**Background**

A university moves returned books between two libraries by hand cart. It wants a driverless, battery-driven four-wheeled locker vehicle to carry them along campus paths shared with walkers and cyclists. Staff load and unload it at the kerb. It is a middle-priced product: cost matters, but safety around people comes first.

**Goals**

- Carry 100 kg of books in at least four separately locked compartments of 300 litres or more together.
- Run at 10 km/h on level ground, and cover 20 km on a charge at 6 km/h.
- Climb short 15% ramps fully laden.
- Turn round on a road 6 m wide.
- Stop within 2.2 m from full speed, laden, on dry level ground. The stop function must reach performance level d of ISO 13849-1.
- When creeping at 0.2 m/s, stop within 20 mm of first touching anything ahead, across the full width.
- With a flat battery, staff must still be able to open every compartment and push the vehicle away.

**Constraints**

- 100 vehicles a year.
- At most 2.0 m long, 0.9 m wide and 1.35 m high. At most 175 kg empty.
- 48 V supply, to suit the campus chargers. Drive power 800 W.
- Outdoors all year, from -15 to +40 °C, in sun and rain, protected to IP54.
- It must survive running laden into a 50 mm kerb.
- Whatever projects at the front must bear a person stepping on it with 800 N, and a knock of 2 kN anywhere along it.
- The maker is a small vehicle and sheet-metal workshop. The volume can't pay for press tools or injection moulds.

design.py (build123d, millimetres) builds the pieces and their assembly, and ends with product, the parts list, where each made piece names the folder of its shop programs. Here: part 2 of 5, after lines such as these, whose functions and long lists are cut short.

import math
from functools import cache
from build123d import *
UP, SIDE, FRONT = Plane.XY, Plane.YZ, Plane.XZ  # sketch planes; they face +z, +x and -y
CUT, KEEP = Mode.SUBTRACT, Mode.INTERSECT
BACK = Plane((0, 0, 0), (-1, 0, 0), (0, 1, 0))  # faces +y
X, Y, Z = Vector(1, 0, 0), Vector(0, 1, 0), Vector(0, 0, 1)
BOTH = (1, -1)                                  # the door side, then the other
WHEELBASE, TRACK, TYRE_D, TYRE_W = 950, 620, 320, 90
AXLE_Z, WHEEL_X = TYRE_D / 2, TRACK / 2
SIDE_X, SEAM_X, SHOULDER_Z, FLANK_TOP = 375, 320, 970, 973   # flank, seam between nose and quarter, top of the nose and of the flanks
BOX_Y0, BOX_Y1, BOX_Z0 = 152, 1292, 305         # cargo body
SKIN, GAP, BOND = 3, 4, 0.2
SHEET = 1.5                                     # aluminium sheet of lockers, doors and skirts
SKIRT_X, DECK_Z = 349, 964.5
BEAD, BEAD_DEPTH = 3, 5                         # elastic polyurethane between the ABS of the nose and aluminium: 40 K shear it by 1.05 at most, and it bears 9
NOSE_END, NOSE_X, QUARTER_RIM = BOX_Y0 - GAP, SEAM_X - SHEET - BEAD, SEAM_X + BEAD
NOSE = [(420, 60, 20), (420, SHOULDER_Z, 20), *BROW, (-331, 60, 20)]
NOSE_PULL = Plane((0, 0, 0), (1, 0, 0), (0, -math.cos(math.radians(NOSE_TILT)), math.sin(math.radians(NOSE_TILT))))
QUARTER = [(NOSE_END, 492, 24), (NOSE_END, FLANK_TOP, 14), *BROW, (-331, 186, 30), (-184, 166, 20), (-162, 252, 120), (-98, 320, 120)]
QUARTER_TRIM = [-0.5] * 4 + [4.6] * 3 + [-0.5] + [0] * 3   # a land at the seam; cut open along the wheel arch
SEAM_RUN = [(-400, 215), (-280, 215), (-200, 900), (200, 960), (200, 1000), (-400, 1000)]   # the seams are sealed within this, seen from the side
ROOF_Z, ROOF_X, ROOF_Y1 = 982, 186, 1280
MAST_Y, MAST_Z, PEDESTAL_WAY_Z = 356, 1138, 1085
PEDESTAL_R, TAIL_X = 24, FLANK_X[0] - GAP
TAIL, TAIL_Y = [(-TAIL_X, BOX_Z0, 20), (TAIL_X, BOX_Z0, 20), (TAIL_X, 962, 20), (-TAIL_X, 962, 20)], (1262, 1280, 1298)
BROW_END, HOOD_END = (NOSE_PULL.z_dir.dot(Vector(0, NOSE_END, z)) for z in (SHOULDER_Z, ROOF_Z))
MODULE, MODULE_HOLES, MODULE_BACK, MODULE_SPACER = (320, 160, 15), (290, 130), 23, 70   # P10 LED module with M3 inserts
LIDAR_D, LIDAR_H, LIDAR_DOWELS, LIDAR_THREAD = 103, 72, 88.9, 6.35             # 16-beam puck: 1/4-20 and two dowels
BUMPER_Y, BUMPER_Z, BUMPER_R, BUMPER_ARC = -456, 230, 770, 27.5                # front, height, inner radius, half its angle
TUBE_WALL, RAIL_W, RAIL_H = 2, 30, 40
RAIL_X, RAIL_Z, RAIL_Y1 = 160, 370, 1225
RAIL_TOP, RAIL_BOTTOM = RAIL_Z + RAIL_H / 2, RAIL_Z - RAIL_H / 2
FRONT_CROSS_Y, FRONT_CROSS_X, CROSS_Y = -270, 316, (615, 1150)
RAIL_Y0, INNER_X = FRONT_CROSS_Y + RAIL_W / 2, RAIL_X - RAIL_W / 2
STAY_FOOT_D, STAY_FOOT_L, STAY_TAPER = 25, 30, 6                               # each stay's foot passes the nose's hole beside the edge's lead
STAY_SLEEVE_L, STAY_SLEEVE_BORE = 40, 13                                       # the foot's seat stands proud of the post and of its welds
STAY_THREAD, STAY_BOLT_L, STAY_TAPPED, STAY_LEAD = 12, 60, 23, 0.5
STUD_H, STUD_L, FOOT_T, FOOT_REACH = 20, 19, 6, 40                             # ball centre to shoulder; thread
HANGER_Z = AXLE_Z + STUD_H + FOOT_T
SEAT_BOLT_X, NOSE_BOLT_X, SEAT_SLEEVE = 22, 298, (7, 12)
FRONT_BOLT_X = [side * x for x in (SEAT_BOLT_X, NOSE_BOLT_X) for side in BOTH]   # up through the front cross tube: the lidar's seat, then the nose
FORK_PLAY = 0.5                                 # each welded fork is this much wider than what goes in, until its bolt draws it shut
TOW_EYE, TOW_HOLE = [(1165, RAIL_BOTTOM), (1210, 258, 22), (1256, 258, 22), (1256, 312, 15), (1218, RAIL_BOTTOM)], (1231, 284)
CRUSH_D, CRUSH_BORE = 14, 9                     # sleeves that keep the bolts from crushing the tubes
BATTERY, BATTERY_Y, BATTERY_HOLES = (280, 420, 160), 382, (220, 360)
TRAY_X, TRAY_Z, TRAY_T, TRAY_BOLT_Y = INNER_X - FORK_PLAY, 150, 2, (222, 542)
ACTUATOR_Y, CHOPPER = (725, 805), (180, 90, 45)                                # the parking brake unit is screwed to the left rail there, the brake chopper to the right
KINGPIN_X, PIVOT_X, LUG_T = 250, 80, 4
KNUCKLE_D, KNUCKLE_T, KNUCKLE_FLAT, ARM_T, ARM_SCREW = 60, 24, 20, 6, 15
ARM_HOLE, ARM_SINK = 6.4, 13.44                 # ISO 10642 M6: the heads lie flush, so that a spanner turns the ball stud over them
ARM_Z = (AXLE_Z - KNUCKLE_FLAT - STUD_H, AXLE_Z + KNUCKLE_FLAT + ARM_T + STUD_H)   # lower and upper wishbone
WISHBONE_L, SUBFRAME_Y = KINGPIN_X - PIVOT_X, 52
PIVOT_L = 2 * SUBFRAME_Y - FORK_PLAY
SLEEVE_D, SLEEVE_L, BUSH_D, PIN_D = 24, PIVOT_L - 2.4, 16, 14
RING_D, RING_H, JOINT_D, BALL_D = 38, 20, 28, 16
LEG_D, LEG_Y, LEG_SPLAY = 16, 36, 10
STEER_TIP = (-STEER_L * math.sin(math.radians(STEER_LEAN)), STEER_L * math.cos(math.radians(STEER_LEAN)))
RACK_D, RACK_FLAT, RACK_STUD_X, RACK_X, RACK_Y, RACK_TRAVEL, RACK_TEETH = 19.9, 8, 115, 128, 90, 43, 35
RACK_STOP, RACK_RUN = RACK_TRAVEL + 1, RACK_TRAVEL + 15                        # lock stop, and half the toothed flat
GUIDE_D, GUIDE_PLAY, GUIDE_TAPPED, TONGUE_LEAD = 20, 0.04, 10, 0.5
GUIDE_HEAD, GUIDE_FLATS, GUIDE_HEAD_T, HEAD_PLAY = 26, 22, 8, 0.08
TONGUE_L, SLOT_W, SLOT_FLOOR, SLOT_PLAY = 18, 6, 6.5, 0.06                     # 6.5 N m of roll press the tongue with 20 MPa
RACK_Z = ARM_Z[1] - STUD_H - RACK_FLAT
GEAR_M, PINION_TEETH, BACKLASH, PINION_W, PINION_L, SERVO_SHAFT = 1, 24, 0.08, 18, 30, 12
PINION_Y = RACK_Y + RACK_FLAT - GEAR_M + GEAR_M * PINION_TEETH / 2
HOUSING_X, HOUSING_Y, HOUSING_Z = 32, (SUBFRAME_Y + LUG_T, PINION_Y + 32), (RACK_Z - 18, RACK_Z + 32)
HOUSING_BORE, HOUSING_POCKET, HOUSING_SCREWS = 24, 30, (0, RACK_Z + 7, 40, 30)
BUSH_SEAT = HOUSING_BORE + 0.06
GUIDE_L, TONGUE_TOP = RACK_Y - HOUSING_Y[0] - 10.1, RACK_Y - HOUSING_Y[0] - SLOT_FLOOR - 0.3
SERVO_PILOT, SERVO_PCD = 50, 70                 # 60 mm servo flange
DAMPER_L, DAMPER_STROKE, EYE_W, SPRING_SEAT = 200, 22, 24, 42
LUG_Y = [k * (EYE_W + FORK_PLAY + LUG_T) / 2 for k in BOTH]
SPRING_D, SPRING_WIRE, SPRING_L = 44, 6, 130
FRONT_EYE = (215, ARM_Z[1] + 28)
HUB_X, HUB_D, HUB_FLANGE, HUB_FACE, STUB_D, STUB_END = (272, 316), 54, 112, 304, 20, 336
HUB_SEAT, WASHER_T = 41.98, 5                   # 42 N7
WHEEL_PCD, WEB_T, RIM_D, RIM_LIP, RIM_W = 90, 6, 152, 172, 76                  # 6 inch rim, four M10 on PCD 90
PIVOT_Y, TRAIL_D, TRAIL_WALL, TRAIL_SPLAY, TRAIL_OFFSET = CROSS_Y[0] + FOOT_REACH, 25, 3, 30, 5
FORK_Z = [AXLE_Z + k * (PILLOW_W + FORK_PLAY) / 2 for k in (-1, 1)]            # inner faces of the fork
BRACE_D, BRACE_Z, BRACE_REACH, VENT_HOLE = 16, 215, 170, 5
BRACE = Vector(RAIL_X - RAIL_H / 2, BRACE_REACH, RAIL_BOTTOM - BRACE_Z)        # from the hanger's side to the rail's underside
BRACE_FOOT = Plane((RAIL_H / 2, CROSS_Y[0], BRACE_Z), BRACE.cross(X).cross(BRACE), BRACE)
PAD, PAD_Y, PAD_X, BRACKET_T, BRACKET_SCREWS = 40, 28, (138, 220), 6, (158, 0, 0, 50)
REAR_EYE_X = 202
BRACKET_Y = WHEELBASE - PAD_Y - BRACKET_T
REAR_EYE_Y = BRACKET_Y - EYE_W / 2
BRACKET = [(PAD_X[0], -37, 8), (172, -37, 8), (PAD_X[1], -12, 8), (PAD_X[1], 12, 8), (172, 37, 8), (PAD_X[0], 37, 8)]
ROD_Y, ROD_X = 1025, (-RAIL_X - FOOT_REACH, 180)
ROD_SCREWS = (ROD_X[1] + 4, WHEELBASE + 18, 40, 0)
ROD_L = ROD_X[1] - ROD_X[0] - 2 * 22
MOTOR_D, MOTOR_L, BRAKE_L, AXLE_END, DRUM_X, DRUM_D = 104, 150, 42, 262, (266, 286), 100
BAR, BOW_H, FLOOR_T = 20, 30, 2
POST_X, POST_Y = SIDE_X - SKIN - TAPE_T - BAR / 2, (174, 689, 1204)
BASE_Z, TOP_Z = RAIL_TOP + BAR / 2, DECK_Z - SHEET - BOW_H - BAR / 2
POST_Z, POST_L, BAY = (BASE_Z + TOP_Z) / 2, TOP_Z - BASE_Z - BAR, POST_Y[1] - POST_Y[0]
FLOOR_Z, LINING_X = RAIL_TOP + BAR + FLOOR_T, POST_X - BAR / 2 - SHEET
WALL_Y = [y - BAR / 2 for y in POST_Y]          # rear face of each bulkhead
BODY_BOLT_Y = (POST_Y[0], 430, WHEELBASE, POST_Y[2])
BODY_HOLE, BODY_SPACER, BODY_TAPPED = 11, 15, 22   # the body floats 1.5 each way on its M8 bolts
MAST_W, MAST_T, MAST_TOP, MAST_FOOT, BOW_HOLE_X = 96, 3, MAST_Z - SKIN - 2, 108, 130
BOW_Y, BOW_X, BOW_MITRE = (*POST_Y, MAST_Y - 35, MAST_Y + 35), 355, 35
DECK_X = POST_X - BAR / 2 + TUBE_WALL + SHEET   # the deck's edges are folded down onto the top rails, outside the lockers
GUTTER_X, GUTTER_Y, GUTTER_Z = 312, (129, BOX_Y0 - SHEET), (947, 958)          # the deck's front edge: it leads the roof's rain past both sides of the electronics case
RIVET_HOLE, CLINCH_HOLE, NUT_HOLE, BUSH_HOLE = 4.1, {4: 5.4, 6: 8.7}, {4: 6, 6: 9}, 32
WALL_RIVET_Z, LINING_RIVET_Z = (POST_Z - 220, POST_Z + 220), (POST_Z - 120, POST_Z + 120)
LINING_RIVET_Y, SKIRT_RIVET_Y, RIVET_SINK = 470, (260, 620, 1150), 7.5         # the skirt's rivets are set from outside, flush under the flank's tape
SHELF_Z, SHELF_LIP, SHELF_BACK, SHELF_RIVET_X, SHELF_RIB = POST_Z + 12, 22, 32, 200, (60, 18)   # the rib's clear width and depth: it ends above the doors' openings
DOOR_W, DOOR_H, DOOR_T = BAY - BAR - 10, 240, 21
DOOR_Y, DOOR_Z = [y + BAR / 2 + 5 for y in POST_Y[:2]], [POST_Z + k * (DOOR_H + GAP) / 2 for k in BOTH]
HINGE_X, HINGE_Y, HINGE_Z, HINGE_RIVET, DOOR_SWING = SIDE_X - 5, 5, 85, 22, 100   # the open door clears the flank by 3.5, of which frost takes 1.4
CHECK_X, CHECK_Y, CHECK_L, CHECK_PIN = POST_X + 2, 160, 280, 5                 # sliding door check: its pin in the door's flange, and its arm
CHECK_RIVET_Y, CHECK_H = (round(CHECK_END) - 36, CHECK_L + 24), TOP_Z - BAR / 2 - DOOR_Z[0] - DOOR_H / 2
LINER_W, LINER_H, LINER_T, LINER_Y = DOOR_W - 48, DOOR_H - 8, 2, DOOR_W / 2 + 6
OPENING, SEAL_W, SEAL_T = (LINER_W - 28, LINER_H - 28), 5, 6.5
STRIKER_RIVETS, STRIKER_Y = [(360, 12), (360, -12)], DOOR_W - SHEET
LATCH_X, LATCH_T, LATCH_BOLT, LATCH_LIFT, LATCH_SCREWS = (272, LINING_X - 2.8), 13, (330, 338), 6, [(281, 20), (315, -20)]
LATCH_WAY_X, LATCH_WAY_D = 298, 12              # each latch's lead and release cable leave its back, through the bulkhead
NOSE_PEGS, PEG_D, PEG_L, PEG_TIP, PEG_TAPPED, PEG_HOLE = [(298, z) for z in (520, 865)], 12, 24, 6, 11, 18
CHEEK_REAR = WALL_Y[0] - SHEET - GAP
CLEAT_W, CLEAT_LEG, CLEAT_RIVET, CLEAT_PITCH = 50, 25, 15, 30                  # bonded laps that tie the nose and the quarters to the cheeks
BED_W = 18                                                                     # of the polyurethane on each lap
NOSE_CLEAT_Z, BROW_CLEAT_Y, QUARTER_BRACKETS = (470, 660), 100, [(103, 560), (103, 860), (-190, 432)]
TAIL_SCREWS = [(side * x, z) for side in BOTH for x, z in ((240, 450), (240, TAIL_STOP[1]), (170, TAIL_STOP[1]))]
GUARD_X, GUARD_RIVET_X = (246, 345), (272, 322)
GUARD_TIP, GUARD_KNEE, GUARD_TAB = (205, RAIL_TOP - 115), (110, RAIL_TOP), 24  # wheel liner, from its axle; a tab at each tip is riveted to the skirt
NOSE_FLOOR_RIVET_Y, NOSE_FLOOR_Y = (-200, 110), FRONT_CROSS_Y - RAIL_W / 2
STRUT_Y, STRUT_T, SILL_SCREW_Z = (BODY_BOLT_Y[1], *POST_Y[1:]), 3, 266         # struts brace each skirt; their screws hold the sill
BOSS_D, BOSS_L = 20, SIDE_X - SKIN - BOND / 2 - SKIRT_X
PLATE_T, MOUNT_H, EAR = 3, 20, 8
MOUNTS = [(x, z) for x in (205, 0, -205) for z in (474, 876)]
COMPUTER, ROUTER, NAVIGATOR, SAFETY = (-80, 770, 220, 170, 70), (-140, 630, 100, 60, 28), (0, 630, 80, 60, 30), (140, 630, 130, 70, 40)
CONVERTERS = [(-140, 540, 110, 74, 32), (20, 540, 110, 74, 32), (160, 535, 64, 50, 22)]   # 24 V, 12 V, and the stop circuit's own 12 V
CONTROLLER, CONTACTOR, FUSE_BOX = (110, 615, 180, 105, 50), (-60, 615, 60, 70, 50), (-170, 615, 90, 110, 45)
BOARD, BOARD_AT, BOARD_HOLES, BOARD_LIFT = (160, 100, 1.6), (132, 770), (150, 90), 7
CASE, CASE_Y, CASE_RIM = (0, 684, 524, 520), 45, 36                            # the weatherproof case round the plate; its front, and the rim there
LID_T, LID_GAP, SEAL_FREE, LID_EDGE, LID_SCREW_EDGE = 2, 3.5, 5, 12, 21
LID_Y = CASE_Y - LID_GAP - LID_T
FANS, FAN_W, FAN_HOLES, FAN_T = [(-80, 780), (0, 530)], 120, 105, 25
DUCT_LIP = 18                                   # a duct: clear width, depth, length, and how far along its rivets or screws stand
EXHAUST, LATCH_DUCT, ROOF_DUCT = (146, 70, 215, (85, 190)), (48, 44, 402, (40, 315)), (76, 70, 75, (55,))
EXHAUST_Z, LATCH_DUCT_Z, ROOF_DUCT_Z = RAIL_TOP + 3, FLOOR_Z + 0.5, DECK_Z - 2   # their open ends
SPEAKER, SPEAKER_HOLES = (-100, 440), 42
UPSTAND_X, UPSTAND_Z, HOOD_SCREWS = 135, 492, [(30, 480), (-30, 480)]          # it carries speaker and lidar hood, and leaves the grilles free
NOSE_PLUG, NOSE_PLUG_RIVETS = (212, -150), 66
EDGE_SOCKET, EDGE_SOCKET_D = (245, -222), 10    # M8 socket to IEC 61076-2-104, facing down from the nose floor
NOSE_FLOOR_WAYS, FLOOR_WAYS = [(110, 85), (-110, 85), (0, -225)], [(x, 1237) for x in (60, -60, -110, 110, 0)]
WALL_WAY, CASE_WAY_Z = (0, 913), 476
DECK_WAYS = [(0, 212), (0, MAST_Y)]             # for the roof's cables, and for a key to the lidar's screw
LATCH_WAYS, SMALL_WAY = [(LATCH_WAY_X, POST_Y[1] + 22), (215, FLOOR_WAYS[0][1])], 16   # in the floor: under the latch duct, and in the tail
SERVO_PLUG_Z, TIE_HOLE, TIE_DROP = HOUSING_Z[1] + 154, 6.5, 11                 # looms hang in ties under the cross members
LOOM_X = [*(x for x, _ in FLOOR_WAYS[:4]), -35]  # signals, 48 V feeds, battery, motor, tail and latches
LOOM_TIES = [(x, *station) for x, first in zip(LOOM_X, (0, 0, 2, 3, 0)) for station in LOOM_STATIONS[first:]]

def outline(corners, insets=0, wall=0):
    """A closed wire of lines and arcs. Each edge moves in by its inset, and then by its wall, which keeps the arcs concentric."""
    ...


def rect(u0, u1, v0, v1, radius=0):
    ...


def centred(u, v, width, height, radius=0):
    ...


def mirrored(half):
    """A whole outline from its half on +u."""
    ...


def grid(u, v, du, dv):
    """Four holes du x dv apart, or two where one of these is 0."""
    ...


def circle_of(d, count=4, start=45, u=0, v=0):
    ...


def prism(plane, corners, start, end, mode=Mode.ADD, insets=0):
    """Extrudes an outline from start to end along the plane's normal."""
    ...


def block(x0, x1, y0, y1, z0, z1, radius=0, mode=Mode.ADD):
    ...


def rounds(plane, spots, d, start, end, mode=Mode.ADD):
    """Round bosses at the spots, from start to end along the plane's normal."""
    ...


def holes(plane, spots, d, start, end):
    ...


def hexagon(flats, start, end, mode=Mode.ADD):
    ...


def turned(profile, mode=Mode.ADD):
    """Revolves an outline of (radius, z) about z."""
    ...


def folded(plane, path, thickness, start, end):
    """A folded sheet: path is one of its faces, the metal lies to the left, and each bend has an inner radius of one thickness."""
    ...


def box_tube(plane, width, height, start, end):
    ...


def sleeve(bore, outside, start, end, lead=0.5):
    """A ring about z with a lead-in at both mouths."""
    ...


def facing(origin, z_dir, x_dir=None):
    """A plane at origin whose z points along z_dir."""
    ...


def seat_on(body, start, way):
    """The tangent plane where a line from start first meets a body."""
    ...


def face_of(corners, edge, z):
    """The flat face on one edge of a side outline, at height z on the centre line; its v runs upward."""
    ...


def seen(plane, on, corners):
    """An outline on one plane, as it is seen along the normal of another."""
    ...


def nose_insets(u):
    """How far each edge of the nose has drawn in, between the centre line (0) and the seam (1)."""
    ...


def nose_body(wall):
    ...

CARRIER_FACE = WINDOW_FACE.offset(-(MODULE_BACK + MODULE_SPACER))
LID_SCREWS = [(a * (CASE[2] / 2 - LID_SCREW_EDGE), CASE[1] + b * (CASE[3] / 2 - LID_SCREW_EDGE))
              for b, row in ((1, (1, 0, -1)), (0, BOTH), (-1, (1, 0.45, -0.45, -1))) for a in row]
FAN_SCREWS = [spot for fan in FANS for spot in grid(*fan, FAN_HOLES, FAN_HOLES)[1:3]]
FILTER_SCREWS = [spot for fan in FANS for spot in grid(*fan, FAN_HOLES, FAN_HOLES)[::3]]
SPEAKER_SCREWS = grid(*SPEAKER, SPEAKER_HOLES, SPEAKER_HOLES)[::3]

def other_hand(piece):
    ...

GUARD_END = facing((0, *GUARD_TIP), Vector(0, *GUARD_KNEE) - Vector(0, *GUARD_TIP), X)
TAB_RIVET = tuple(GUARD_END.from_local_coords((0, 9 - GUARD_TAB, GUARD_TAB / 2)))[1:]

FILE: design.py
def make_skirt_strut():
    rivet = GUARD_RIVET_X[0]
    with BuildPart() as strut:
        folded(FRONT, [(LINING_X, SILL_SCREW_Z - 12), (LINING_X, SILL_SCREW_Z + 20), (rivet + 20, RAIL_TOP), (rivet - 10, RAIL_TOP)], STRUT_T, -BAR / 2, BAR / 2)
        holes(UP, [(rivet, 0)], RIVET_HOLE, RAIL_TOP - STRUT_T, RAIL_TOP)
        holes(SIDE, [(0, SILL_SCREW_Z)], 6, LINING_X - STRUT_T, LINING_X)
    return strut.part


def make_sill_boss():                           # bonded into flank and sill; the sill comes off for a wheel change
    with BuildPart() as boss:
        rounds(UP, [(0, 0)], BOSS_D, 0, BOSS_L)
        holes(UP, [(0, 0)], 5, 0, 12)
    return boss.part


def make_deck():
    floor, lip = (z - DECK_Z + SHEET for z in GUTTER_Z)
    with BuildPart() as deck:
        prism(UP, mirrored([(SEAM_X - 1, BOX_Y0, 2), (SEAM_X - 1, WALL_Y[0], 1), (LINING_X, WALL_Y[0], 2), (LINING_X, 1222, 3), (TAIL_X, 1222, 3), (TAIL_X, ROOF_Y1 + 2, 12)]), 0, SHEET)
        for front, rear in zip(sorted(BOW_Y), sorted(BOW_Y)[1:]):
            folded(FRONT, mirrored([(DECK_X, -BOW_H), (DECK_X, SHEET)]), SHEET, -front - BAR / 2 - 2, BAR / 2 + 2 - rear)
        folded(SIDE, [(GUTTER_Y[0], lip), (GUTTER_Y[0], floor), (GUTTER_Y[1], floor), (GUTTER_Y[1], 0), (WALL_Y[0], 0)], SHEET, -GUTTER_X, GUTTER_X)
        holes(UP, [(side * BOW_HOLE_X, y) for y in POST_Y for side in BOTH], RIVET_HOLE, 0, SHEET)
        holes(UP, [(side * BOW_HOLE_X, y) for y in BOW_Y[3:] for side in BOTH], 14, 0, SHEET)
        holes(UP, DECK_WAYS, BUSH_HOLE, 0, SHEET)
    return deck.part


def make_door():
    """y = 0 at its front edge, z = 0 at its middle."""
    back, h, corner = SIDE_X - DOOR_T, DOOR_H / 2, 2 * SHEET + 1
    with BuildPart() as door:
        folded(FRONT, [(back, -h), (SIDE_X, -h), (SIDE_X, h), (back, h)], SHEET, 0, corner - DOOR_W)
        folded(UP, [(SIDE_X, 0), (SIDE_X, DOOR_W), (back, DOOR_W)], SHEET, corner - h, h - corner)
        holes(FRONT, STRIKER_RIVETS, RIVET_HOLE, -DOOR_W, -STRIKER_Y)
        holes(UP, [(CHECK_X, CHECK_Y)], CHECK_PIN + 0.25, -h, h)
    return door.part


def make_striker():                             # a ramp lifts the latch's bolt, which drops into the notch
    front, rear = LATCH_BOLT[0] - 0.3, LATCH_BOLT[1] + 2   # the bolt catches 3.5 deep, and lets go with 2.5 to spare
    with BuildPart() as striker:
        prism(FRONT, [(316, -7, 1), (354.5, -7, 1), (354.5, -20, 2), (367, -20, 2), (367, 20, 2), (354.5, 20, 2), (354.5, 5.5, 1), (rear, 5.5), (rear, 0, 0.8), (front, 0, 0.8), (front, 5.5), (327, 5.5, 2), (316, -1, 1)], 0, SHEET)
        holes(FRONT, STRIKER_RIVETS, RIVET_HOLE, 0, SHEET)
    return striker.part


def make_door_seal():                           # skinned soft polyurethane, 3 to 5 kPa when squeezed by 25 %: 15 N at the latch at most
    with BuildPart() as seal:
        prism(UP, centred(0, 0, *OPENING, 8), 0, SEAL_T, insets=-SEAL_W)
        prism(UP, centred(0, 0, *OPENING, 8), 0, SEAL_T, CUT)
    return seal.part


def make_latch_seal():                          # closes the striker's way into the locker; squeezed from 4 to 2.8
    with BuildPart() as seal:
        prism(UP, rect(-LATCH_T, 0, -20, 20, 2), 0, 4)
        prism(UP, rect(-8, 2, -9, 9, 1), 0, 4, CUT)   # the bulkhead is its fourth side
    return seal.part


# ======== Lockers and their frame
def side_rail(rivets):
    with BuildPart() as rail:
        box_tube(BACK, BAR, BAR, WALL_Y[0], WALL_Y[2] + BAR)
        holes(SIDE, [(y, 0) for y in rivets], RIVET_HOLE, -BAR, BAR)
        holes(UP, [(CHECK_X - POST_X, y + CHECK_Y + v) for y in DOOR_Y for v in CHECK_RIVET_Y], RIVET_HOLE, -BAR, BAR)
    return rail.part


def make_base_rail():
    with BuildPart() as rail:
        add(side_rail(SKIRT_RIVET_Y))
        with Locations(SIDE.offset(BAR / 2)), Locations(*((y, 0) for y in SKIRT_RIVET_Y)):
            CounterSinkHole(RIVET_HOLE / 2, RIVET_SINK / 2, TUBE_WALL, counter_sink_angle=90)
    return rail.part


def make_top_rail():
    return side_rail([y + LINING_RIVET_Y for y in WALL_Y[:2]])


def make_floor_bearer():
    with BuildPart() as bearer:
        box_tube(SIDE, BAR, BAR, -SKIRT_X, SKIRT_X)
        holes(UP, grid(0, 0, 2 * RAIL_X, 0), BODY_SPACER + 0.2, 0, BAR)
        holes(UP, grid(0, 0, 2 * RAIL_X, 0), BODY_HOLE, -BAR, 0)
        holes(UP, [(side * x, 0) for x in GUARD_RIVET_X for side in BOTH], RIVET_HOLE, -BAR, 0)
        holes(UP, [(x, 0) for x, y, _ in LOOM_TIES if y == WHEELBASE], TIE_HOLE, -BAR, 0)
    return bearer.part


def make_body_spacer():
    return ring(BODY_HOLE, BODY_SPACER, BAR - TUBE_WALL)


def make_post():
    hinge_rivets = [(0, z - POST_Z + a * HINGE_Z + b * HINGE_RIVET) for z in DOOR_Z for a in BOTH for b in BOTH]
    with BuildPart() as post:
        box_tube(UP, BAR, BAR, -POST_L / 2, POST_L / 2)
        holes(FRONT, [(0, z - POST_Z) for z in WALL_RIVET_Z], RIVET_HOLE, 0, BAR)
        holes(FRONT, hinge_rivets, RIVET_HOLE, -BAR, 0)
        holes(SIDE, [(0, z - POST_Z) for z in LINING_RIVET_Z], RIVET_HOLE, -BAR, 0)
    return post.part


def bow(hole):
    with BuildPart() as tube:
        box_tube(SIDE, BAR, BOW_H, -SIDE_X, SIDE_X)
        for side in BOTH:
            split(bisect_by=facing((side * BOW_X, 0, 0), X * side + Z * math.tan(math.radians(BOW_MITRE))), keep=Keep.BOTTOM)
        holes(UP, grid(0, 0, 2 * BOW_HOLE_X, 0), hole, 0, BOW_H)
    return tube.part


def make_roof_bow():
    return bow(RIVET_HOLE)


def make_mast_bow():
    return bow(NUT_HOLE[6])


def make_header():
    """Under the middle and the rear bow: the bulkhead laps it, which shuts each upper locker."""
    with BuildPart() as tube:
        box_tube(SIDE, BAR, BOW_H, 0.5 - LINING_X, LINING_X - 0.5)
    return tube.part


def make_cargo_floor():
    with BuildPart() as floor:
        prism(UP, mirrored([(LINING_X - 0.5, WALL_Y[0] - SHEET, 2), (LINING_X - 0.5, TAIL_Y[0] - 2, 12)]), 0, FLOOR_T)
        holes(UP, [(side * RAIL_X, y) for y in BODY_BOLT_Y for side in BOTH], BODY_HOLE, 0, FLOOR_T)
        holes(UP, FLOOR_WAYS, BUSH_HOLE, 0, FLOOR_T)
        holes(UP, LATCH_WAYS, SMALL_WAY, 0, FLOOR_T)
    return floor.part


def ears(unit):
    """The screws of a boxed unit: two, or four on a tall one."""
    x, z, width, height, _ = unit
    return grid(x, z, width + 2 * EAR, height - 30 if height > 120 else 0)


def duct_rivets(sizes, x=0, z=0, way=1):
    return [(x + side * (sizes[0] / 2 + DUCT_LIP - 7), z + way * along) for side in BOTH for along in sizes[3]]


def duct(sizes, hole=RIVET_HOLE):
    """A hat section that lies on z = 0 and runs along y, open at y = 0 and shut by a flap at the other end."""
    width, depth, length, _ = sizes
    folded(FRONT, mirrored([(-width / 2 - DUCT_LIP, 0), (-width / 2, 0), (-width / 2, depth)]), SHEET, 0, -length)
    folded(SIDE, [(length - 10, depth), (length + 2.5, depth), (length + 2.5, 0.5)], SHEET, 2.5 - width / 2, width / 2 - 2.5)
    holes(UP, duct_rivets(sizes), hole, 0, SHEET)


def make_latch_duct():
    with BuildPart() as cover:
        duct(LATCH_DUCT)
    return cover.part


def make_roof_duct():
    with BuildPart() as cover:
        duct(ROOF_DUCT)
        block(-SIDE_X, SIDE_X, 0, BOW_H + 0.5, 0, BAR + 1, mode=CUT)   # round the front bow
    return cover.part


def make_exhaust_duct():
    with BuildPart() as cover:
        duct(EXHAUST, 4.5)
    return cover.part


EXHAUST_SCREWS, LATCH_DUCT_RIVETS, ROOF_DUCT_RIVETS = duct_rivets(EXHAUST, 0, EXHAUST_Z), duct_rivets(LATCH_DUCT, LATCH_WAY_X, LATCH_DUCT_Z), duct_rivets(ROOF_DUCT, 0, ROOF_DUCT_Z, -1)
AIR_NUTS = [*FAN_SCREWS, *FILTER_SCREWS, *EXHAUST_SCREWS]   # clinched in the lid: duct, hoods and mats come off from the front, and the case stays shut
LATCH_OUTLETS = [(LATCH_WAY_X, z) for z in DOOR_Z], LATCH_WAY_D + 0.5
LATCH_HOLES = [(x, z + v) for z in DOOR_Z for x, v in LATCH_SCREWS]
TAIL_UNIT_HOLES = [spot for unit in (CONTROLLER, CONTACTOR, FUSE_BOX) for spot in ears(unit)]
PLATE_UNIT_HOLES = [spot for unit in (COMPUTER, ROUTER, NAVIGATOR, SAFETY, *CONVERTERS) for spot in ears(unit)]
SHELF_RIVETS = [grid(0, SHELF_Z - SHEET / 2 + rise, 2 * SHELF_RIVET_X, 0) for rise in (8 - SHELF_LIP, SHELF_BACK - 8)]   # front lip, rear lip
WALL_RIVETS = [(side * POST_X, z) for side in BOTH for z in WALL_RIVET_Z]
LINING_RIVETS = [*((BAR / 2, z) for z in LINING_RIVET_Z), (LINING_RIVET_Y, TOP_Z)]
CARRIER_RIVETS = seen(SIDE, CARRIER_FACE.offset(-16), grid(0, 0, 0, 100))


def bulkhead(top, *drilled):
    edge, under = POST_X + 7, TOP_Z - BAR / 2 - 0.5
    with BuildPart() as wall:
        prism(FRONT, mirrored([(edge, FLOOR_Z, 2), (edge, under, 2), *([(LINING_X + 1, under, 2), (LINING_X + 1, top, 4)] if top else [])]), 0, SHEET)
        for spots, d in ((WALL_RIVETS, RIVET_HOLE), *drilled):
            holes(FRONT, spots, d, 0, SHEET)
    return wall.part


def make_front_bulkhead():
    return bulkhead(DECK_Z - 2, ([*SHELF_RIVETS[0], *ROOF_DUCT_RIVETS], RIVET_HOLE), ([*MOUNTS, *mirrored(NOSE_PEGS)], 6.6), ([WALL_WAY], BUSH_HOLE))


def make_middle_bulkhead():
    return bulkhead(0, ([*SHELF_RIVETS[0], *SHELF_RIVETS[1], *LATCH_DUCT_RIVETS], RIVET_HOLE), (LATCH_HOLES, CLINCH_HOLE[4]), LATCH_OUTLETS)


def make_rear_bulkhead():
    return bulkhead(0, (SHELF_RIVETS[1], RIVET_HOLE), ([*LATCH_HOLES, *TAIL_UNIT_HOLES], CLINCH_HOLE[4]), (TAIL_SCREWS, 5.5), LATCH_OUTLETS)


def make_side_lining(doors=()):
    """u = 0 at the bulkhead before it."""
    with BuildPart() as lining:
        prism(UP, rect(0.5, BAY - SHEET - 0.5, FLOOR_Z, TOP_Z + BAR / 2 - 0.5, 2), 0, SHEET)
        holes(UP, LINING_RIVETS, RIVET_HOLE, 0, SHEET)
        for z in doors:
            prism(UP, centred(DOOR_Y[0] - WALL_Y[0] + LINER_Y, z, *OPENING, 8), 0, SHEET, CUT)
            prism(UP, centred(BAY - SHEET, z, 16, 18, 1), 0, SHEET, CUT)
    return lining.part


def make_locker_front():
    return make_side_lining(DOOR_Z)


def make_shelf():
    length = BAY - SHEET
    with BuildPart() as shelf:
        folded(SIDE, [(SHEET, SHELF_Z - SHEET - SHELF_LIP), (SHEET, SHELF_Z - SHEET), (length, SHELF_Z - SHEET), (length, SHELF_Z + SHELF_BACK)], SHEET, 5 - LINING_X, LINING_X - 5)
        folded(FRONT, mirrored([(LINING_X - 0.5, SHELF_Z - SHELF_LIP), (LINING_X - 0.5, SHELF_Z)]), SHEET, -6, 6 - length)
        for spots in SHELF_RIVETS:
            holes(FRONT, spots, RIVET_HOLE, -length, 0)
    return shelf.part

def make_shelf_rib():
    """A hat section whose flanges are bonded under the shelf, from bulkhead to bulkhead."""
    (width, depth), top = SHELF_RIB, SHELF_Z - SHEET
    with BuildPart() as rib:
        folded(FRONT, mirrored([(width / 2 + DUCT_LIP, top), (width / 2, top), (width / 2, top - depth)]), SHEET, -6, 6 + SHEET - BAY)
    return rib.part


def make_rear_shelf():
    half = LATCH_DUCT[0] / 2
    with BuildPart() as shelf:                  # notched round the latch duct
        add(make_shelf())
        block(LATCH_WAY_X - half - DUCT_LIP - 1, SIDE_X, 0, 6, FLOOR_Z, TOP_Z, mode=CUT)
        block(LATCH_WAY_X - half - 2.5, LATCH_WAY_X + half + 2.5, 0, LATCH_DUCT[1] + 2.5, FLOOR_Z, TOP_Z, 3, CUT)
    return shelf.part


def make_lidar_mast():
    foot, top = DECK_Z, MAST_TOP - MAST_T
    with BuildPart() as mast:
        folded(FRONT, mirrored([(-BOW_HOLE_X - 14, foot), (-MAST_FOOT, foot), (-38, top)]), MAST_T, -MAST_W / 2 - 4, MAST_W / 2 + 4)
        holes(UP, [(0, 0), *grid(0, 0, 2 * BOW_HOLE_X, BOW_Y[4] - BOW_Y[3])], 6.6, foot, MAST_Z)
        holes(UP, grid(0, 0, 0, LIDAR_DOWELS), 4.2, foot, MAST_Z)
        holes(UP, [(0, -25)], 16, foot, MAST_Z)
    return mast.part


def make_wheel_liner():
    with BuildPart() as liner:
        folded(GUARD_END, [(LINING_X, -GUARD_TAB), (LINING_X, 0), (GUARD_RIVET_X[1], 0)], SHEET, 0, GUARD_TAB)
        holes(SIDE, [TAB_RIVET], RIVET_HOLE, GUARD_X[1], LINING_X)
        mirror(about=FRONT)
        folded(SIDE, mirrored([GUARD_TIP, GUARD_KNEE]), SHEET, GUARD_X[0], LINING_X - 3 * SHEET)
        holes(UP, [(x, 0) for x in GUARD_RIVET_X], RIVET_HOLE, RAIL_BOTTOM, RAIL_TOP)
    return liner.part


def make_nose_floor():
    with BuildPart() as floor:
        folded(SIDE, [(NOSE_FLOOR_Y, UPSTAND_Z), (NOSE_FLOOR_Y, RAIL_TOP), (-240, RAIL_TOP)], SHEET, -UPSTAND_X, UPSTAND_X)
        prism(UP, mirrored([(FRONT_CROSS_X, NOSE_FLOOR_Y + GAP, 2), (FRONT_CROSS_X, -230, 3), (GUARD_X[1], -205, 10), (GUARD_X[1], NOSE_END, 3), (SEAM_X, NOSE_END, 2), (SEAM_X, WALL_Y[0] - 1, 3)]), RAIL_TOP, RAIL_TOP + SHEET)
        for side in BOTH:
            prism(UP, rect(side * (INNER_X - 3), side * 244, -30, 36, 8), RAIL_BOTTOM, BASE_Z, CUT)
        rivets = [*((RAIL_X, y) for y in NOSE_FLOOR_RIVET_Y), *((x, 0) for x in GUARD_RIVET_X)]
        holes(UP, [*mirrored(rivets), *grid(*NOSE_PLUG, NOSE_PLUG_RIVETS, 0)], RIVET_HOLE, RAIL_BOTTOM, BASE_Z)
        prism(UP, centred(0, LID_Y - EXHAUST[1] / 2, *EXHAUST[:2], 4), RAIL_BOTTOM, BASE_Z, CUT)
        holes(UP, grid(0, FRONT_CROSS_Y, 2 * NOSE_BOLT_X, 0), 8, RAIL_BOTTOM, BASE_Z)
        holes(UP, NOSE_FLOOR_WAYS, BUSH_HOLE, RAIL_BOTTOM, BASE_Z)
        holes(UP, [EDGE_SOCKET], EDGE_SOCKET_D + 0.3, RAIL_BOTTOM, BASE_Z)
        holes(UP, grid(0, FRONT_CROSS_Y, 2 * SEAT_BOLT_X, 0), CLINCH_HOLE[6], RAIL_BOTTOM, BASE_Z)
        for spots, d in (([SPEAKER], 46), ([*SPEAKER_SCREWS, *HOOD_SCREWS], CLINCH_HOLE[4])):
            holes(FRONT, spots, d, 280, 290)
    return floor.part


@cache
def cleat_seat(y, z, along):
    """Where a cleat lies in the corner between the left cheek and the nose, seen from (y, z) inside: a plane with z into the nose and
    y away from the skin, and how far the skin leans away from square."""
    away = Vector(along).cross(X)
    a, b = (seat_on(nose_body(SKIN + BEAD), Vector(SEAM_X - SHEET - d, y, z) - away * 300, away).origin for d in (2, CLEAT_LEG - 3))
    corner = a + (b - a) * ((SEAM_X - SHEET - a.X) / (b.X - a.X))
    return Plane(corner, away.cross(-X), -X), math.degrees(math.asin((a - b).normalized().dot(away)))


def cleat_seats():
    """Two at the front of the nose, and one under its brow."""
    return [*(cleat_seat(-200, z, tuple(face_of(NOSE, 5, z).y_dir)) for z in NOSE_CLEAT_Z), cleat_seat(BROW_CLEAT_Y, TOP_Z, tuple(Y))]


def cleat_rivets():
    return [tuple(seat.from_local_coords(spot))[1:] for seat, _ in cleat_seats() for spot in grid(0, CLEAT_RIVET, CLEAT_PITCH, 0)]


def cleat(lean):
    tip = Vector(0, CLEAT_LEG).rotate(Axis.Z, round(lean))
    with BuildPart() as angle:
        folded(SIDE, [(tip.X, tip.Y), (0, 0), (CLEAT_LEG, 0)], SHEET, -CLEAT_W / 2, CLEAT_W / 2)
        holes(UP, grid(0, CLEAT_RIVET, CLEAT_PITCH, 0), RIVET_HOLE, 0, SHEET)
    return angle.part


def make_nose_cleat():
    return cleat(cleat_seats()[0][1])


def make_brow_cleat():
    return cleat(cleat_seats()[2][1])


BRACKET_RIVETS = [spot for y, z in QUARTER_BRACKETS for spot in grid(y + CLEAT_RIVET, z, 0, CLEAT_PITCH)]


def make_quarter_bracket():
    """A Z from the outside of the cheek, at x = 0, to the flat of the quarter."""
    reach = SIDE_X - SKIN - BEAD - SEAM_X - SHEET
    with BuildPart() as bracket:
        folded(UP, [(0, CLEAT_LEG), (0, 0), (reach, 0), (reach, -CLEAT_LEG)], SHEET, -CLEAT_W / 2, CLEAT_W / 2)
        holes(SIDE, grid(CLEAT_RIVET, 0, 0, CLEAT_PITCH), RIVET_HOLE, 0, SHEET)
    return bracket.part


@cache
def make_left_cheek():
    """The rib between nose and quarter. Its foot is screwed to the front cross tube, and its rear flange slides onto two pegs."""
    foot = RAIL_TOP + SHEET
    with BuildPart() as cheek:
        prism(SIDE, [(-340, 150), (NOSE_FLOOR_Y, 150), (NOSE_FLOOR_Y, 402, 1.5), (BOX_Y0, 402), (BOX_Y0, 980), (-340, 980)], SEAM_X - SHEET, SEAM_X)
        prism(SIDE, QUARTER, SEAM_X - 5, SEAM_X + 5, KEEP, 1.5)
        folded(UP, [(SEAM_X, 130), (SEAM_X, CHEEK_REAR), (280, CHEEK_REAR)], SHEET, 495, 915)
        folded(FRONT, [(NOSE_BOLT_X - 14, foot), (SEAM_X, foot), (SEAM_X, 420)], SHEET, -NOSE_FLOOR_Y - GAP, 215)
        prism(SIDE, [(-235, 455, 30), (95, 510, 30), (95, 905, 30), (-185, 880, 30), (-210, 740, 30)], SEAM_X - 5, SEAM_X + 5, CUT)
        holes(SIDE, [*CARRIER_RIVETS, *cleat_rivets(), *BRACKET_RIVETS], RIVET_HOLE, SEAM_X - 5, SEAM_X + 5)
        holes(FRONT, NOSE_PEGS, PEG_HOLE, -CHEEK_REAR, 5 - CHEEK_REAR)
        holes(UP, [(NOSE_BOLT_X, FRONT_CROSS_Y)], CLINCH_HOLE[6], foot, foot + SHEET)
    return cheek.part


def make_glue_bed():                            # laid 0.4 proud on a cleat or bracket, and pressed down by the panel
    with BuildPart() as bed:
        block(1 - CLEAT_W / 2, CLEAT_W / 2 - 1, CLEAT_LEG - BED_W, CLEAT_LEG, 0, BEAD + 0.4, 3)
    return bed.part


def seam_bead(corners, insets):
    """Fills the gap between a panel's edge and the cheek, a little below the surface."""
    prism(SIDE, corners, 0, BEAD, insets=[max(inset, 0) + 0.5 for inset in insets])
    prism(SIDE, corners, 0, BEAD, CUT, [max(inset, 0) + BEAD_DEPTH for inset in insets])
    prism(SIDE, SEAM_RUN, 0, BEAD, KEEP)


def make_nose_seam():
    with BuildPart() as bead:
        seam_bead(NOSE, nose_insets(NOSE_X / SEAM_X))
        split(bisect_by=NOSE_PULL.offset(BROW_END))
    return bead.part


def make_quarter_seam():
    with BuildPart() as bead:
        seam_bead(QUARTER, QUARTER_TRIM)
    return bead.part


def make_nose_peg():
    with BuildPart() as peg:
        turned([(0, 0), (PEG_D / 2, 0), (PEG_D / 2, PEG_L - PEG_TIP), ((PEG_D - PEG_TIP) / 2, PEG_L), (0, PEG_L)])
        holes(UP, [(0, 0)], 6, 0, PEG_TAPPED)
    return peg.part


def make_right_cheek():
    return other_hand(make_left_cheek())


def make_display_carrier():
    with BuildPart() as carrier:
        folded(FRONT, mirrored([(SEAM_X - SHEET, -26), (SEAM_X - SHEET, 0)]), SHEET, -75, 75)
        prism(UP, centred(0, 0, 240, 90, 15), -5, 5, CUT)
        holes(UP, grid(0, 0, *MODULE_HOLES), 3.4, -5, 5)
        holes(SIDE, grid(0, -16, 100, 0), RIVET_HOLE, -SEAM_X, SEAM_X)
    return carrier.part


def make_electronics_plate():
    with BuildPart() as plate:
        prism(FRONT, rect(-222, 222, 462, 888, 10), -PLATE_T, 0)
        for spots, d in ((MOUNTS, 6.6), (PLATE_UNIT_HOLES, CLINCH_HOLE[4]), (grid(*BOARD_AT, *BOARD_HOLES), 4.2)):
            holes(FRONT, spots, d, -PLATE_T, 0)
    return plate.part


def make_electronics_lid():
    with BuildPart() as lid:
        prism(FRONT, centred(*CASE, 30), -LID_T, 0, insets=LID_EDGE)
        prism(FRONT, rect(-EXHAUST[0] / 2 - DUCT_LIP, EXHAUST[0] / 2 + DUCT_LIP, EXHAUST_Z, CASE[1], 3), -LID_T, 0)   # the back of the duct
        for spots, d in ((FANS, FAN_W - 4), (AIR_NUTS, CLINCH_HOLE[4]), (LID_SCREWS, 5)):
            holes(FRONT, spots, d, -LID_T, 0)
    return lid.part


def make_control_board():
    with BuildPart() as board:
        prism(UP, centred(0, 0, *BOARD[:2]), 0, BOARD[2])
        holes(UP, grid(0, 0, *BOARD_HOLES), 3.2, 0, BOARD[2])
    return board.part


SPACER_L = TAIL_Y[2] - SKIN - WALL_Y[2]


def make_tail_spacer():
    with BuildPart() as spacer:
        hexagon(13, 0, SPACER_L)
        holes(UP, [(0, 0)], 5, 0, 14)
        holes(UP, [(0, 0)], 5, SPACER_L - 14, SPACER_L)
    return spacer.part


# ======== Ladder frame
def make_rail():
    with BuildPart() as rail:
        box_tube(BACK, RAIL_W, RAIL_H, RAIL_Y0, RAIL_Y1)
        holes(UP, [(0, y) for y in BODY_BOLT_Y], CRUSH_D, -RAIL_H, RAIL_H)
        holes(UP, [(0, y) for y in NOSE_FLOOR_RIVET_Y], RIVET_HOLE, 0, RAIL_H)
        holes(SIDE, [(y, 0) for y in (*TRAY_BOLT_Y, *ACTUATOR_Y)], CRUSH_D, -RAIL_W, RAIL_W)
    return rail.part


def make_long_sleeve():
    with BuildPart() as boss:                   # tapped for a body bolt
        rounds(UP, [(0, 0)], CRUSH_D, 0, RAIL_H)
        holes(UP, [(0, 0)], 8, RAIL_H - BODY_TAPPED, RAIL_H)
    return boss.part


def make_short_sleeve():
    return ring(CRUSH_BORE, CRUSH_D, RAIL_W)


def make_seat_sleeve():
    return ring(*SEAT_SLEEVE, RAIL_H)


def make_stay_sleeve():
    with BuildPart() as seat:
        sleeve(STAY_SLEEVE_BORE, STAY_FOOT_D, 0, STAY_SLEEVE_L, STAY_LEAD)
    return seat.part


def make_front_cross_tube():
    with BuildPart() as tube:
        box_tube(SIDE, RAIL_W, RAIL_H, -FRONT_CROSS_X, FRONT_CROSS_X)
        holes(UP, [(x, 0) for x in FRONT_BOLT_X], SEAT_SLEEVE[1], -RAIL_H, RAIL_H)
    return tube.part


def make_cross_tube():
    with BuildPart() as tube:
        box_tube(SIDE, RAIL_W, RAIL_H, -INNER_X, INNER_X)
        holes(UP, [(x, 0) for x in LOOM_X], TIE_HOLE, -RAIL_H, 0)
    return tube.part


def upright(hole, z, foot=HANGER_Z):
    with BuildPart() as tube:
        box_tube(UP, RAIL_H, RAIL_W, 0, RAIL_BOTTOM - foot)
        holes(FRONT, [(0, z - foot)], hole, -RAIL_W, RAIL_W)
    return tube.part


def make_hanger():
    return upright(VENT_HOLE, HANGER_Z + 20)    # the hole vents and drains it


def make_pivot_hanger():
    with BuildPart() as tube:
        add(upright(VENT_HOLE, FORK_Z[0] + 10, FORK_Z[0]))
        holes(SIDE, [(0, BRACE_Z - FORK_Z[0])], VENT_HOLE, -RAIL_H, RAIL_H)   # the braces vent into it
    return tube.part


BRACE_CUTS = [BRACE_FOOT.to_local_coords(BRACE_FOOT.origin + way) for way in (X, Z)]   # normals of its two sawn ends


def make_left_brace():
    with BuildPart() as brace:
        turned(rect(BRACE_D / 2 - TUBE_WALL, BRACE_D / 2, -2 * BRACE_D, BRACE.length + 2 * BRACE_D))
        split(bisect_by=Plane((0, 0, 0), z_dir=BRACE_CUTS[0]))
        split(bisect_by=Plane(Z * BRACE.length, z_dir=BRACE_CUTS[1]), keep=Keep.BOTTOM)
    return brace.part


def make_right_brace():
    return other_hand(make_left_brace())


def make_bumper_post():
    return upright(STAY_FOOT_D, BUMPER_Z)


def plate(corners, thickness, *drilled):
    with BuildPart() as flat:
        prism(UP, corners, 0, thickness)
        for spots, d in drilled:
            holes(UP, spots, d, 0, thickness)
    return flat.part


def make_hanger_foot():
    return plate(mirrored([(25, -20, 4), (25, 20, 10), (14, FOOT_REACH + 15, 10)]), FOOT_T, ([(0, FOOT_REACH)], 10.3))


def make_pivot_lug():
    """The fork's upper cheek; it is welded round three sides of the hanger."""
    notch = (RAIL_H + FORK_PLAY) / 2
    return plate(mirrored([(notch, RAIL_W / 2), (notch, -12), (28, -12, 3), (28, 22, 10), (14, FOOT_REACH + 15, 10)]), FOOT_T, ([(0, FOOT_REACH)], 10.3))


def make_subframe_plate():
    side = PIVOT_X + 16
    with BuildPart() as sub:
        prism(UP, mirrored([(side, ARM_Z[0] - 13, 12), (side, 235, 40), (RAIL_X + 10, RAIL_BOTTOM - 15, 8), (RAIL_X + 10, RAIL_BOTTOM), (INNER_X, RAIL_BOTTOM), (INNER_X, RAIL_TOP - 4)]), 0, LUG_T)
        prism(UP, mirrored([(45, 235, 15), (115, 352, 15)]), 0, LUG_T, CUT)
        holes(UP, mirrored([(PIVOT_X, z) for z in ARM_Z]), 10.3, 0, LUG_T)
        holes(UP, grid(*HOUSING_SCREWS), 6.6, 0, LUG_T)   # in the front plate they pass the hexagon key
    return sub.part


def make_tower_lug():
    x, z = RAIL_X - FRONT_EYE[0], RAIL_TOP - FRONT_EYE[1] - DAMPER_L
    return plate([(x - 13, z), (x + 13, z), (x + 26, -14, 8), (15, -14, 12), (15, 16, 12), (x - 13, 20, 25)], LUG_T, ([(0, 0)], 10.3))


def make_rear_lug():
    x, z = RAIL_X + RAIL_W / 2 - REAR_EYE_X, RAIL_Z - AXLE_Z - DAMPER_L
    return plate([(x, z - 18), (-8, -15, 10), (15, -15, 12), (15, 14, 12), (x, z + 18)], LUG_T, ([(0, 0)], 10.3))


def make_tow_eye():
    return plate(TOW_EYE, BRACKET_T, ([TOW_HOLE], 26))


def make_battery_tray():
    with BuildPart() as tray:
        folded(FRONT, mirrored([(-TRAY_X, RAIL_Z + 12), (-TRAY_X, TRAY_Z)]), TRAY_T, -BATTERY[1] / 2, BATTERY[1] / 2)
        for y in (-95, 95):
            prism(SIDE, centred(y, 265, 150, 140, 25), -RAIL_X, RAIL_X, CUT)
        holes(SIDE, [(y - BATTERY_Y, RAIL_Z) for y in TRAY_BOLT_Y], 9, -RAIL_X, RAIL_X)
        holes(UP, grid(0, 0, *BATTERY_HOLES), 9, TRAY_Z, TRAY_Z + TRAY_T)
    return tray.part


# ======== Front suspension
LEG_END = facing((0, LEG_Y, 0), X.rotate(Axis.Z, -LEG_SPLAY))


def make_wishbone_leg():
    """Notched to the pivot sleeve at x = 0 and to the joint ring."""
    with BuildPart() as leg:
        rounds(LEG_END, [(0, 0)], LEG_D, 5, WISHBONE_L - 4)
        holes(LEG_END, [(0, 0)], LEG_D - 2 * TUBE_WALL, 0, WISHBONE_L)
        holes(BACK, [(0, 0)], SLEEVE_D, 0, SUBFRAME_Y)
        holes(UP, [(WISHBONE_L, 0)], RING_D, -RING_H, RING_H)
    return leg.part


def make_pivot_sleeve():
    with BuildPart() as tube:
        sleeve(BUSH_D, SLEEVE_D, -SLEEVE_L / 2, SLEEVE_L / 2)
    return tube.part


def make_joint_ring():
    with BuildPart() as ring:
        sleeve(JOINT_D, RING_D, -RING_H / 2, RING_H / 2)
    return ring.part


def make_pivot_tube():
    r, end = PIN_D / 2 - 0.03, PIVOT_L / 2      # runs in the bushes
    with BuildPart() as tube:
        turned([(5.1, -end), (r - 0.5, -end), (r, 0.5 - end), (r, end - 0.5), (r - 0.5, end), (5.1, end)])
    return tube.part


def make_damper_lug():
    z = ARM_Z[1] + LEG_D / 2 - FRONT_EYE[1]
    return plate([(-24, z), (10, z), (15, 14, 12), (-13, 14, 12)], LUG_T, ([(0, 0)], 10.3))


def stub_end(origin):
    """The end of a wheel's spindle: a seat of 20 that stops short of the hub's face, and M12 with a run-out."""
    seat, end, r = HUB_X[1] - 0.5 - origin, STUB_END - origin, STUB_D / 2
    return [(r, seat - 0.5), (r - 0.5, seat), (6, seat), (6, end - 1), (5, end), (0, end)]


def make_knuckle():
    """Turned about z, which is the spindle; the kingpin lies along y."""
    half, shoulder = KNUCKLE_T / 2, HUB_X[0] - KINGPIN_X
    with BuildPart() as knuckle:
        turned([(0, -half), (KNUCKLE_D / 2, -half), (KNUCKLE_D / 2, half), (13, half), (13, shoulder), (STUB_D / 2, shoulder), *stub_end(KINGPIN_X)])
        block(-KNUCKLE_D, KNUCKLE_D, -KNUCKLE_FLAT, KNUCKLE_FLAT, -half, 100, mode=KEEP)
        holes(BACK, [(0, 0)], 10, -KNUCKLE_FLAT, KNUCKLE_FLAT)
        holes(BACK, grid(0, 0, 2 * ARM_SCREW, 0), 6, KNUCKLE_FLAT - 13, KNUCKLE_FLAT)
    return knuckle.part


def make_left_steering_arm():
    x, y = STEER_TIP
    with BuildPart() as arm:
        prism(UP, [(-15, -28, 8), (14, -28, 8), (14, 28, 30), (x + 11, y + 15, 11), (x - 18, y + 11, 11), (-15, 22, 30)], 0, ARM_T)
        holes(UP, [(0, 0), STEER_TIP], 10.2, 0, ARM_T)
        with Locations(*((0, k * ARM_SCREW, ARM_T) for k in BOTH)):
            CounterSinkHole(ARM_HOLE / 2, ARM_SINK / 2, counter_sink_angle=90)
    return arm.part


def make_right_steering_arm():
    return other_hand(make_left_steering_arm())


def hub_face():
    """Flange and pilot of a hub, from the flange's rim to its outer end; z = 0 is the face that the wheel bears on."""
    end = HUB_X[1] - HUB_FACE
    return [(HUB_FLANGE / 2, -0.5), (HUB_FLANGE / 2 - 0.5, 0), (HUB_D / 2, 0), (HUB_D / 2, end - 1), (HUB_D / 2 - 1, end)]


def make_front_hub():
    (a, b), r = (x - HUB_FACE for x in HUB_X), HUB_SEAT / 2
    with BuildPart() as hub:                    # two seats for 6004 bearings
        turned([(21.5, a), (HUB_D / 2, a), (HUB_D / 2, -12), (HUB_FLANGE / 2, -12), *hub_face(), (21.5, b), (r, b - 0.5), (r, b - 12), (18, b - 12), (18, a + 12), (r, a + 12), (r, a + 0.5)])
        holes(UP, circle_of(WHEEL_PCD), 10, -12, 0)
    return hub.part


def make_bearing_spacer():
    with BuildPart() as spacer:
        sleeve(20.5, 26, 0, HUB_X[1] - HUB_X[0] - 24, 0.3)
    return spacer.part


def make_hub_washer():
    return ring(12.5, 26, WASHER_T)


def make_coil_spring():
    with BuildPart() as spring:
        turned(rect(SPRING_D / 2 - SPRING_WIRE, SPRING_D / 2, 0, SPRING_L))
    return spring.part


# ======== Steering
def make_rack():
    """Along x, the teeth toward +y. The slot in its back keeps it from rolling, and the slot's ends are the lock stops."""
    pitch, line, flank_slope = math.pi * GEAR_M, RACK_FLAT - GEAR_M, math.tan(math.radians(20))
    gap = [((pitch / 2 + BACKLASH) / 2 + h * flank_slope, line + h) for h in (-1.25 * GEAR_M, 1.2 * GEAR_M)]
    with BuildPart() as rack:
        rounds(SIDE, [(0, 0)], RACK_D, -RACK_X, RACK_X)
        chamfer(rack.edges().filter_by(GeomType.CIRCLE), 1)
        with BuildSketch(FRONT.offset(SLOT_FLOOR)):
            SlotOverall(2 * RACK_STOP + TONGUE_L, SLOT_W)
        extrude(amount=RACK_D, mode=CUT)
        block(-RACK_RUN, RACK_RUN, RACK_FLAT, RACK_D, -RACK_D, RACK_D, mode=CUT)
        with BuildSketch(UP.offset(-RACK_D / 2)) as gaps:
            with GridLocations(pitch, 0, RACK_TEETH, 1):
                add(Face(outline(mirrored(gap))))
        extrude(gaps.sketch, RACK_D, mode=CUT)
        for side in BOTH:
            block(side * (RACK_STUD_X - 11), side * RACK_X, -RACK_D, RACK_D, RACK_FLAT, RACK_D, mode=CUT)
        holes(UP, grid(0, 0, 2 * RACK_STUD_X, 0), 10, -RACK_D, RACK_D)
    return rack.part


def make_pinion():
    radius, press = GEAR_M * PINION_TEETH / 2, math.radians(20)
    base, root, tip = radius * math.cos(press), radius - 1.25 * GEAR_M, radius + GEAR_M
    involute = lambda r: math.tan(math.acos(min(base / r, 1))) - math.acos(min(base / r, 1))
    half = lambda r: (math.pi * GEAR_M / 2 - BACKLASH) / (2 * radius) + involute(radius) - involute(r)
    point = lambda r, side: (side * r * math.sin(half(r)), -r * math.cos(half(r)))
    with BuildPart() as pinion:
        with BuildSketch(mode=Mode.PRIVATE) as tooth:
            with BuildLine():
                for side in BOTH:
                    ThreePointArc(point(base, side), point(radius, side), point(tip, side))
                Line(point(tip, 1), point(tip, -1))
                Polyline(point(base, 1), point(root - 0.5, 1), point(root - 0.5, -1), point(base, -1))
            make_face()
        with BuildSketch():
            Circle(root)
            with PolarLocations(0, PINION_TEETH):
                add(tooth.sketch)
        extrude(amount=PINION_W)
        rounds(UP, [(0, 0)], 21, PINION_W, PINION_L)
        holes(UP, [(0, 0)], SERVO_SHAFT, 0, PINION_L)
        chamfer(pinion.edges().group_by(Axis.Z)[-1].sort_by(SortBy.RADIUS)[0], 0.5)
        block(0, 7.8, -2, 2, 0, PINION_L, mode=CUT)   # DIN 6885 keyway, 4 wide
        holes(SIDE, [(0, PINION_L - 6)], 4, -12, 0)
    return pinion.part


GUIDE_POCKET = centred(0, RACK_Z, GUIDE_HEAD + 1, GUIDE_FLATS, 5)


def make_rack_housing():
    top = HOUSING_Z[1]
    with BuildPart() as housing:
        block(-HOUSING_X, HOUSING_X, *HOUSING_Y, *HOUSING_Z)
        holes(SIDE, [(RACK_Y, RACK_Z)], HOUSING_BORE, -HOUSING_X, HOUSING_X)
        holes(UP, [(0, PINION_Y)], HOUSING_POCKET, RACK_Z - 13, top)
        holes(UP, [(0, PINION_Y)], SERVO_PILOT, top - 4, top)
        chamfer(housing.edges().filter_by(GeomType.CIRCLE).sort_by(Axis.Z)[-1], 0.5)
        holes(BACK, [(0, RACK_Z)], GUIDE_D, HOUSING_Y[0], RACK_Y - 5)
        prism(BACK, GUIDE_POCKET, HOUSING_Y[0], HOUSING_Y[0] + GUIDE_HEAD_T, CUT)
        holes(UP, circle_of(SERVO_PCD, v=PINION_Y), 5, top - 11, top)
        holes(BACK, grid(*HOUSING_SCREWS), 6, HOUSING_Y[0], HOUSING_Y[0] + 14)
    return housing.part


def make_rack_bush():
    """Pressed into the housing below z = 0, which closes its bore by 0.045; its collar takes the bellows."""
    r = BUSH_SEAT / 2
    with BuildPart() as bush:
        turned([(10, -13.5), (10.5, -14), (r - 0.5, -14), (r, -13.5), (r, 0), (14, 0), (14, 7.5), (13.5, 8), (10.5, 8), (10, 7.5)])
    return bush.part


def make_rack_guide():
    """It slips into the housing's mounting face by hand, where the subframe plate shuts it in. The flats of its head line its tongue up with the rack's slot."""
    r, head = (GUIDE_D - GUIDE_PLAY) / 2, GUIDE_HEAD / 2
    with BuildPart() as guide:
        turned([(0, 0), (head, 0), (head, GUIDE_HEAD_T), (r, GUIDE_HEAD_T), (r, GUIDE_L - 1), (r - 0.5, GUIDE_L), (0, GUIDE_L)])
        prism(UP, centred(0, 0, 2 * GUIDE_HEAD, GUIDE_FLATS - HEAD_PLAY), 0, GUIDE_L, KEEP)
        with BuildSketch(UP.offset(GUIDE_L)):
            SlotOverall(TONGUE_L, SLOT_W - SLOT_PLAY)
        extrude(amount=TONGUE_TOP - GUIDE_L)
        chamfer(guide.edges().group_by(Axis.Z)[-1], TONGUE_LEAD)
        holes(UP, [(0, 0)], 6, 0, GUIDE_TAPPED)   # for a puller
    return guide.part


# ======== Rear suspension
TRAIL_END = facing((TRAIL_OFFSET, 0, 0), Y.rotate(Axis.Z, -TRAIL_SPLAY))


def make_trailing_arm():
    """From the joint ring at the origin to the axle bracket."""
    with BuildPart() as arm:
        rounds(TRAIL_END, [(0, 0)], TRAIL_D, 7, 350)
        holes(TRAIL_END, [(0, 0)], TRAIL_D - 2 * TRAIL_WALL, 0, 350)
        split(bisect_by=BACK.offset(BRACKET_Y - PIVOT_Y), keep=Keep.BOTTOM)
        holes(UP, [(0, 0)], RING_D, -RING_H, RING_H)
    return arm.part


def make_axle_bracket():
    return plate(BRACKET, BRACKET_T, (grid(*BRACKET_SCREWS), 9), ([(REAR_EYE_X, 0)], 10.3), ([BRACKET_SCREWS[:2]], 6))


def make_axle_lug():
    """With the axle bracket it forks the damper's lower eye, which is the origin. Its notch is welded round the trailing arm."""
    r, splay = TRAIL_D / 2, math.radians(TRAIL_SPLAY)
    floor = TRAIL_OFFSET + (REAR_EYE_Y + LUG_Y[1] + LUG_T / 2 - PIVOT_Y) * math.tan(splay) + r / math.cos(splay) - REAR_EYE_X
    with BuildPart() as lug:
        add(plate([(floor - 22, -18, 2), (floor + 8, -18, 30), (15, -14, 12), (15, 14, 12), (floor + 8, 18, 30), (floor - 22, 18, 2)], LUG_T, ([(0, 0)], 10.3)))
        with BuildSketch(), Locations((floor - TRAIL_D, 0)):
            SlotOverall(2 * TRAIL_D, TRAIL_D)
        extrude(amount=LUG_T, mode=CUT)
    return lug.part


def make_rod_bracket():
    x, y = ROD_SCREWS[:2]
    return plate([(x - 32, y - 14, 6), (x + 32, y - 14, 6), (x + 32, y + 12, 10), (ROD_X[1] + 12, ROD_Y + 15, 12), (ROD_X[1] - 12, ROD_Y + 15, 12), (x - 32, y + 12, 10)], FOOT_T, (grid(*ROD_SCREWS), 9), ([(ROD_X[1], ROD_Y)], 10.2))

def make_lateral_rod():
    end = [(0, ROD_L / 2), (4, ROD_L / 2), (5, ROD_L / 2 - 1), (5, ROD_L / 2 - 28), (3.9, ROD_L / 2 - 28), (3.9, ROD_L / 2 - 31), (7, ROD_L / 2 - 31)]
    with BuildPart() as rod:
        turned([*((r, -z) for r, z in end), *end[::-1]])
    return rod.part


def make_rear_hub():
    """With the drum of the parking brake."""
    mouth, floor, end = DRUM_X[0] - HUB_FACE, DRUM_X[1] - HUB_FACE, HUB_X[1] - HUB_FACE
    with BuildPart() as hub:
        turned([(STUB_D / 2, floor + 0.5), (STUB_D / 2 + 0.5, floor), (DRUM_D / 2 + 2, floor), (DRUM_D / 2 + 2, mouth), (HUB_FLANGE / 2, mouth), *hub_face(), (STUB_D / 2, end)])
        holes(UP, circle_of(WHEEL_PCD), 10, floor, 0)
        block(0, 12.8, -3, 3, floor, end, mode=CUT)   # DIN 6885 keyway, 6 wide
    return hub.part


# ======== Bought: wheels. z points outward from the tyre's middle
def make_tyre():
    r, w, bead = TYRE_D / 2, TYRE_W / 2, RIM_W / 2 - 4
    half = [(RIM_D / 2, bead), (RIM_LIP / 2 + 1, bead), (104, w, 30), (136, w, 40), (r - 5, 31, 16), (r, 12, 40)]
    with BuildPart() as tyre:
        turned([*((c[0], -c[1], *c[2:]) for c in half), *half[::-1]])
        for z, depth in ((-19, 6), (0, 4), (19, 6)):
            turned(rect(r - depth, r + 1, z - 2, z + 2), CUT)
        for side in BOTH:                       # the shoulder blocks of the tread
            with BuildSketch(UP.offset(side * 24)) as notches:
                with PolarLocations(r - 4, 36, 2.5 * side):
                    Rectangle(16, 5)
            extrude(notches.sketch, side * w, mode=CUT)
    return tyre.part


def rim_half(side, start):
    r, w = RIM_D / 2, RIM_W / 2
    section = [(r - 4, start), (r, start), (r, w - 4), (RIM_LIP / 2, w - 4), (RIM_LIP / 2, w, 2), (r - 4, w, 3)]
    turned([(c[0], side * c[1], *c[2:]) for c in section][::side])


def make_inner_rim():
    web = HUB_FACE - WHEEL_X
    with BuildPart() as rim:
        rim_half(-1, -28)
        turned(rect(HUB_D / 2 + 0.1, RIM_D / 2 - 2, web, web + WEB_T))
        holes(UP, circle_of(WHEEL_PCD), 10.5, web, web + WEB_T)
    return rim.part


def make_outer_rim():
    w = RIM_W / 2
    with BuildPart() as rim:
        rim_half(1, 28)
        with BuildSketch(mode=Mode.PRIVATE) as spoke:
            with BuildLine():
                ThreePointArc((15, -9), (46, -3), (71, -19))
                Line((71, -19), (73.5, -4))
                ThreePointArc((73.5, -4), (46, 8), (15, 9))
                Line((15, 9), (15, -9))
            make_face()
        with BuildSketch(UP.offset(29)):
            with PolarLocations(0, 4):
                add(spoke.sketch)
        extrude(amount=w - 30)
        turned([(0, 31), (16, 31), (16, 14), (24, 14), (22, w + 1, 3), (13, w + 2), (12, w + 9, 5), (0, w + 9)])
    return rim.part
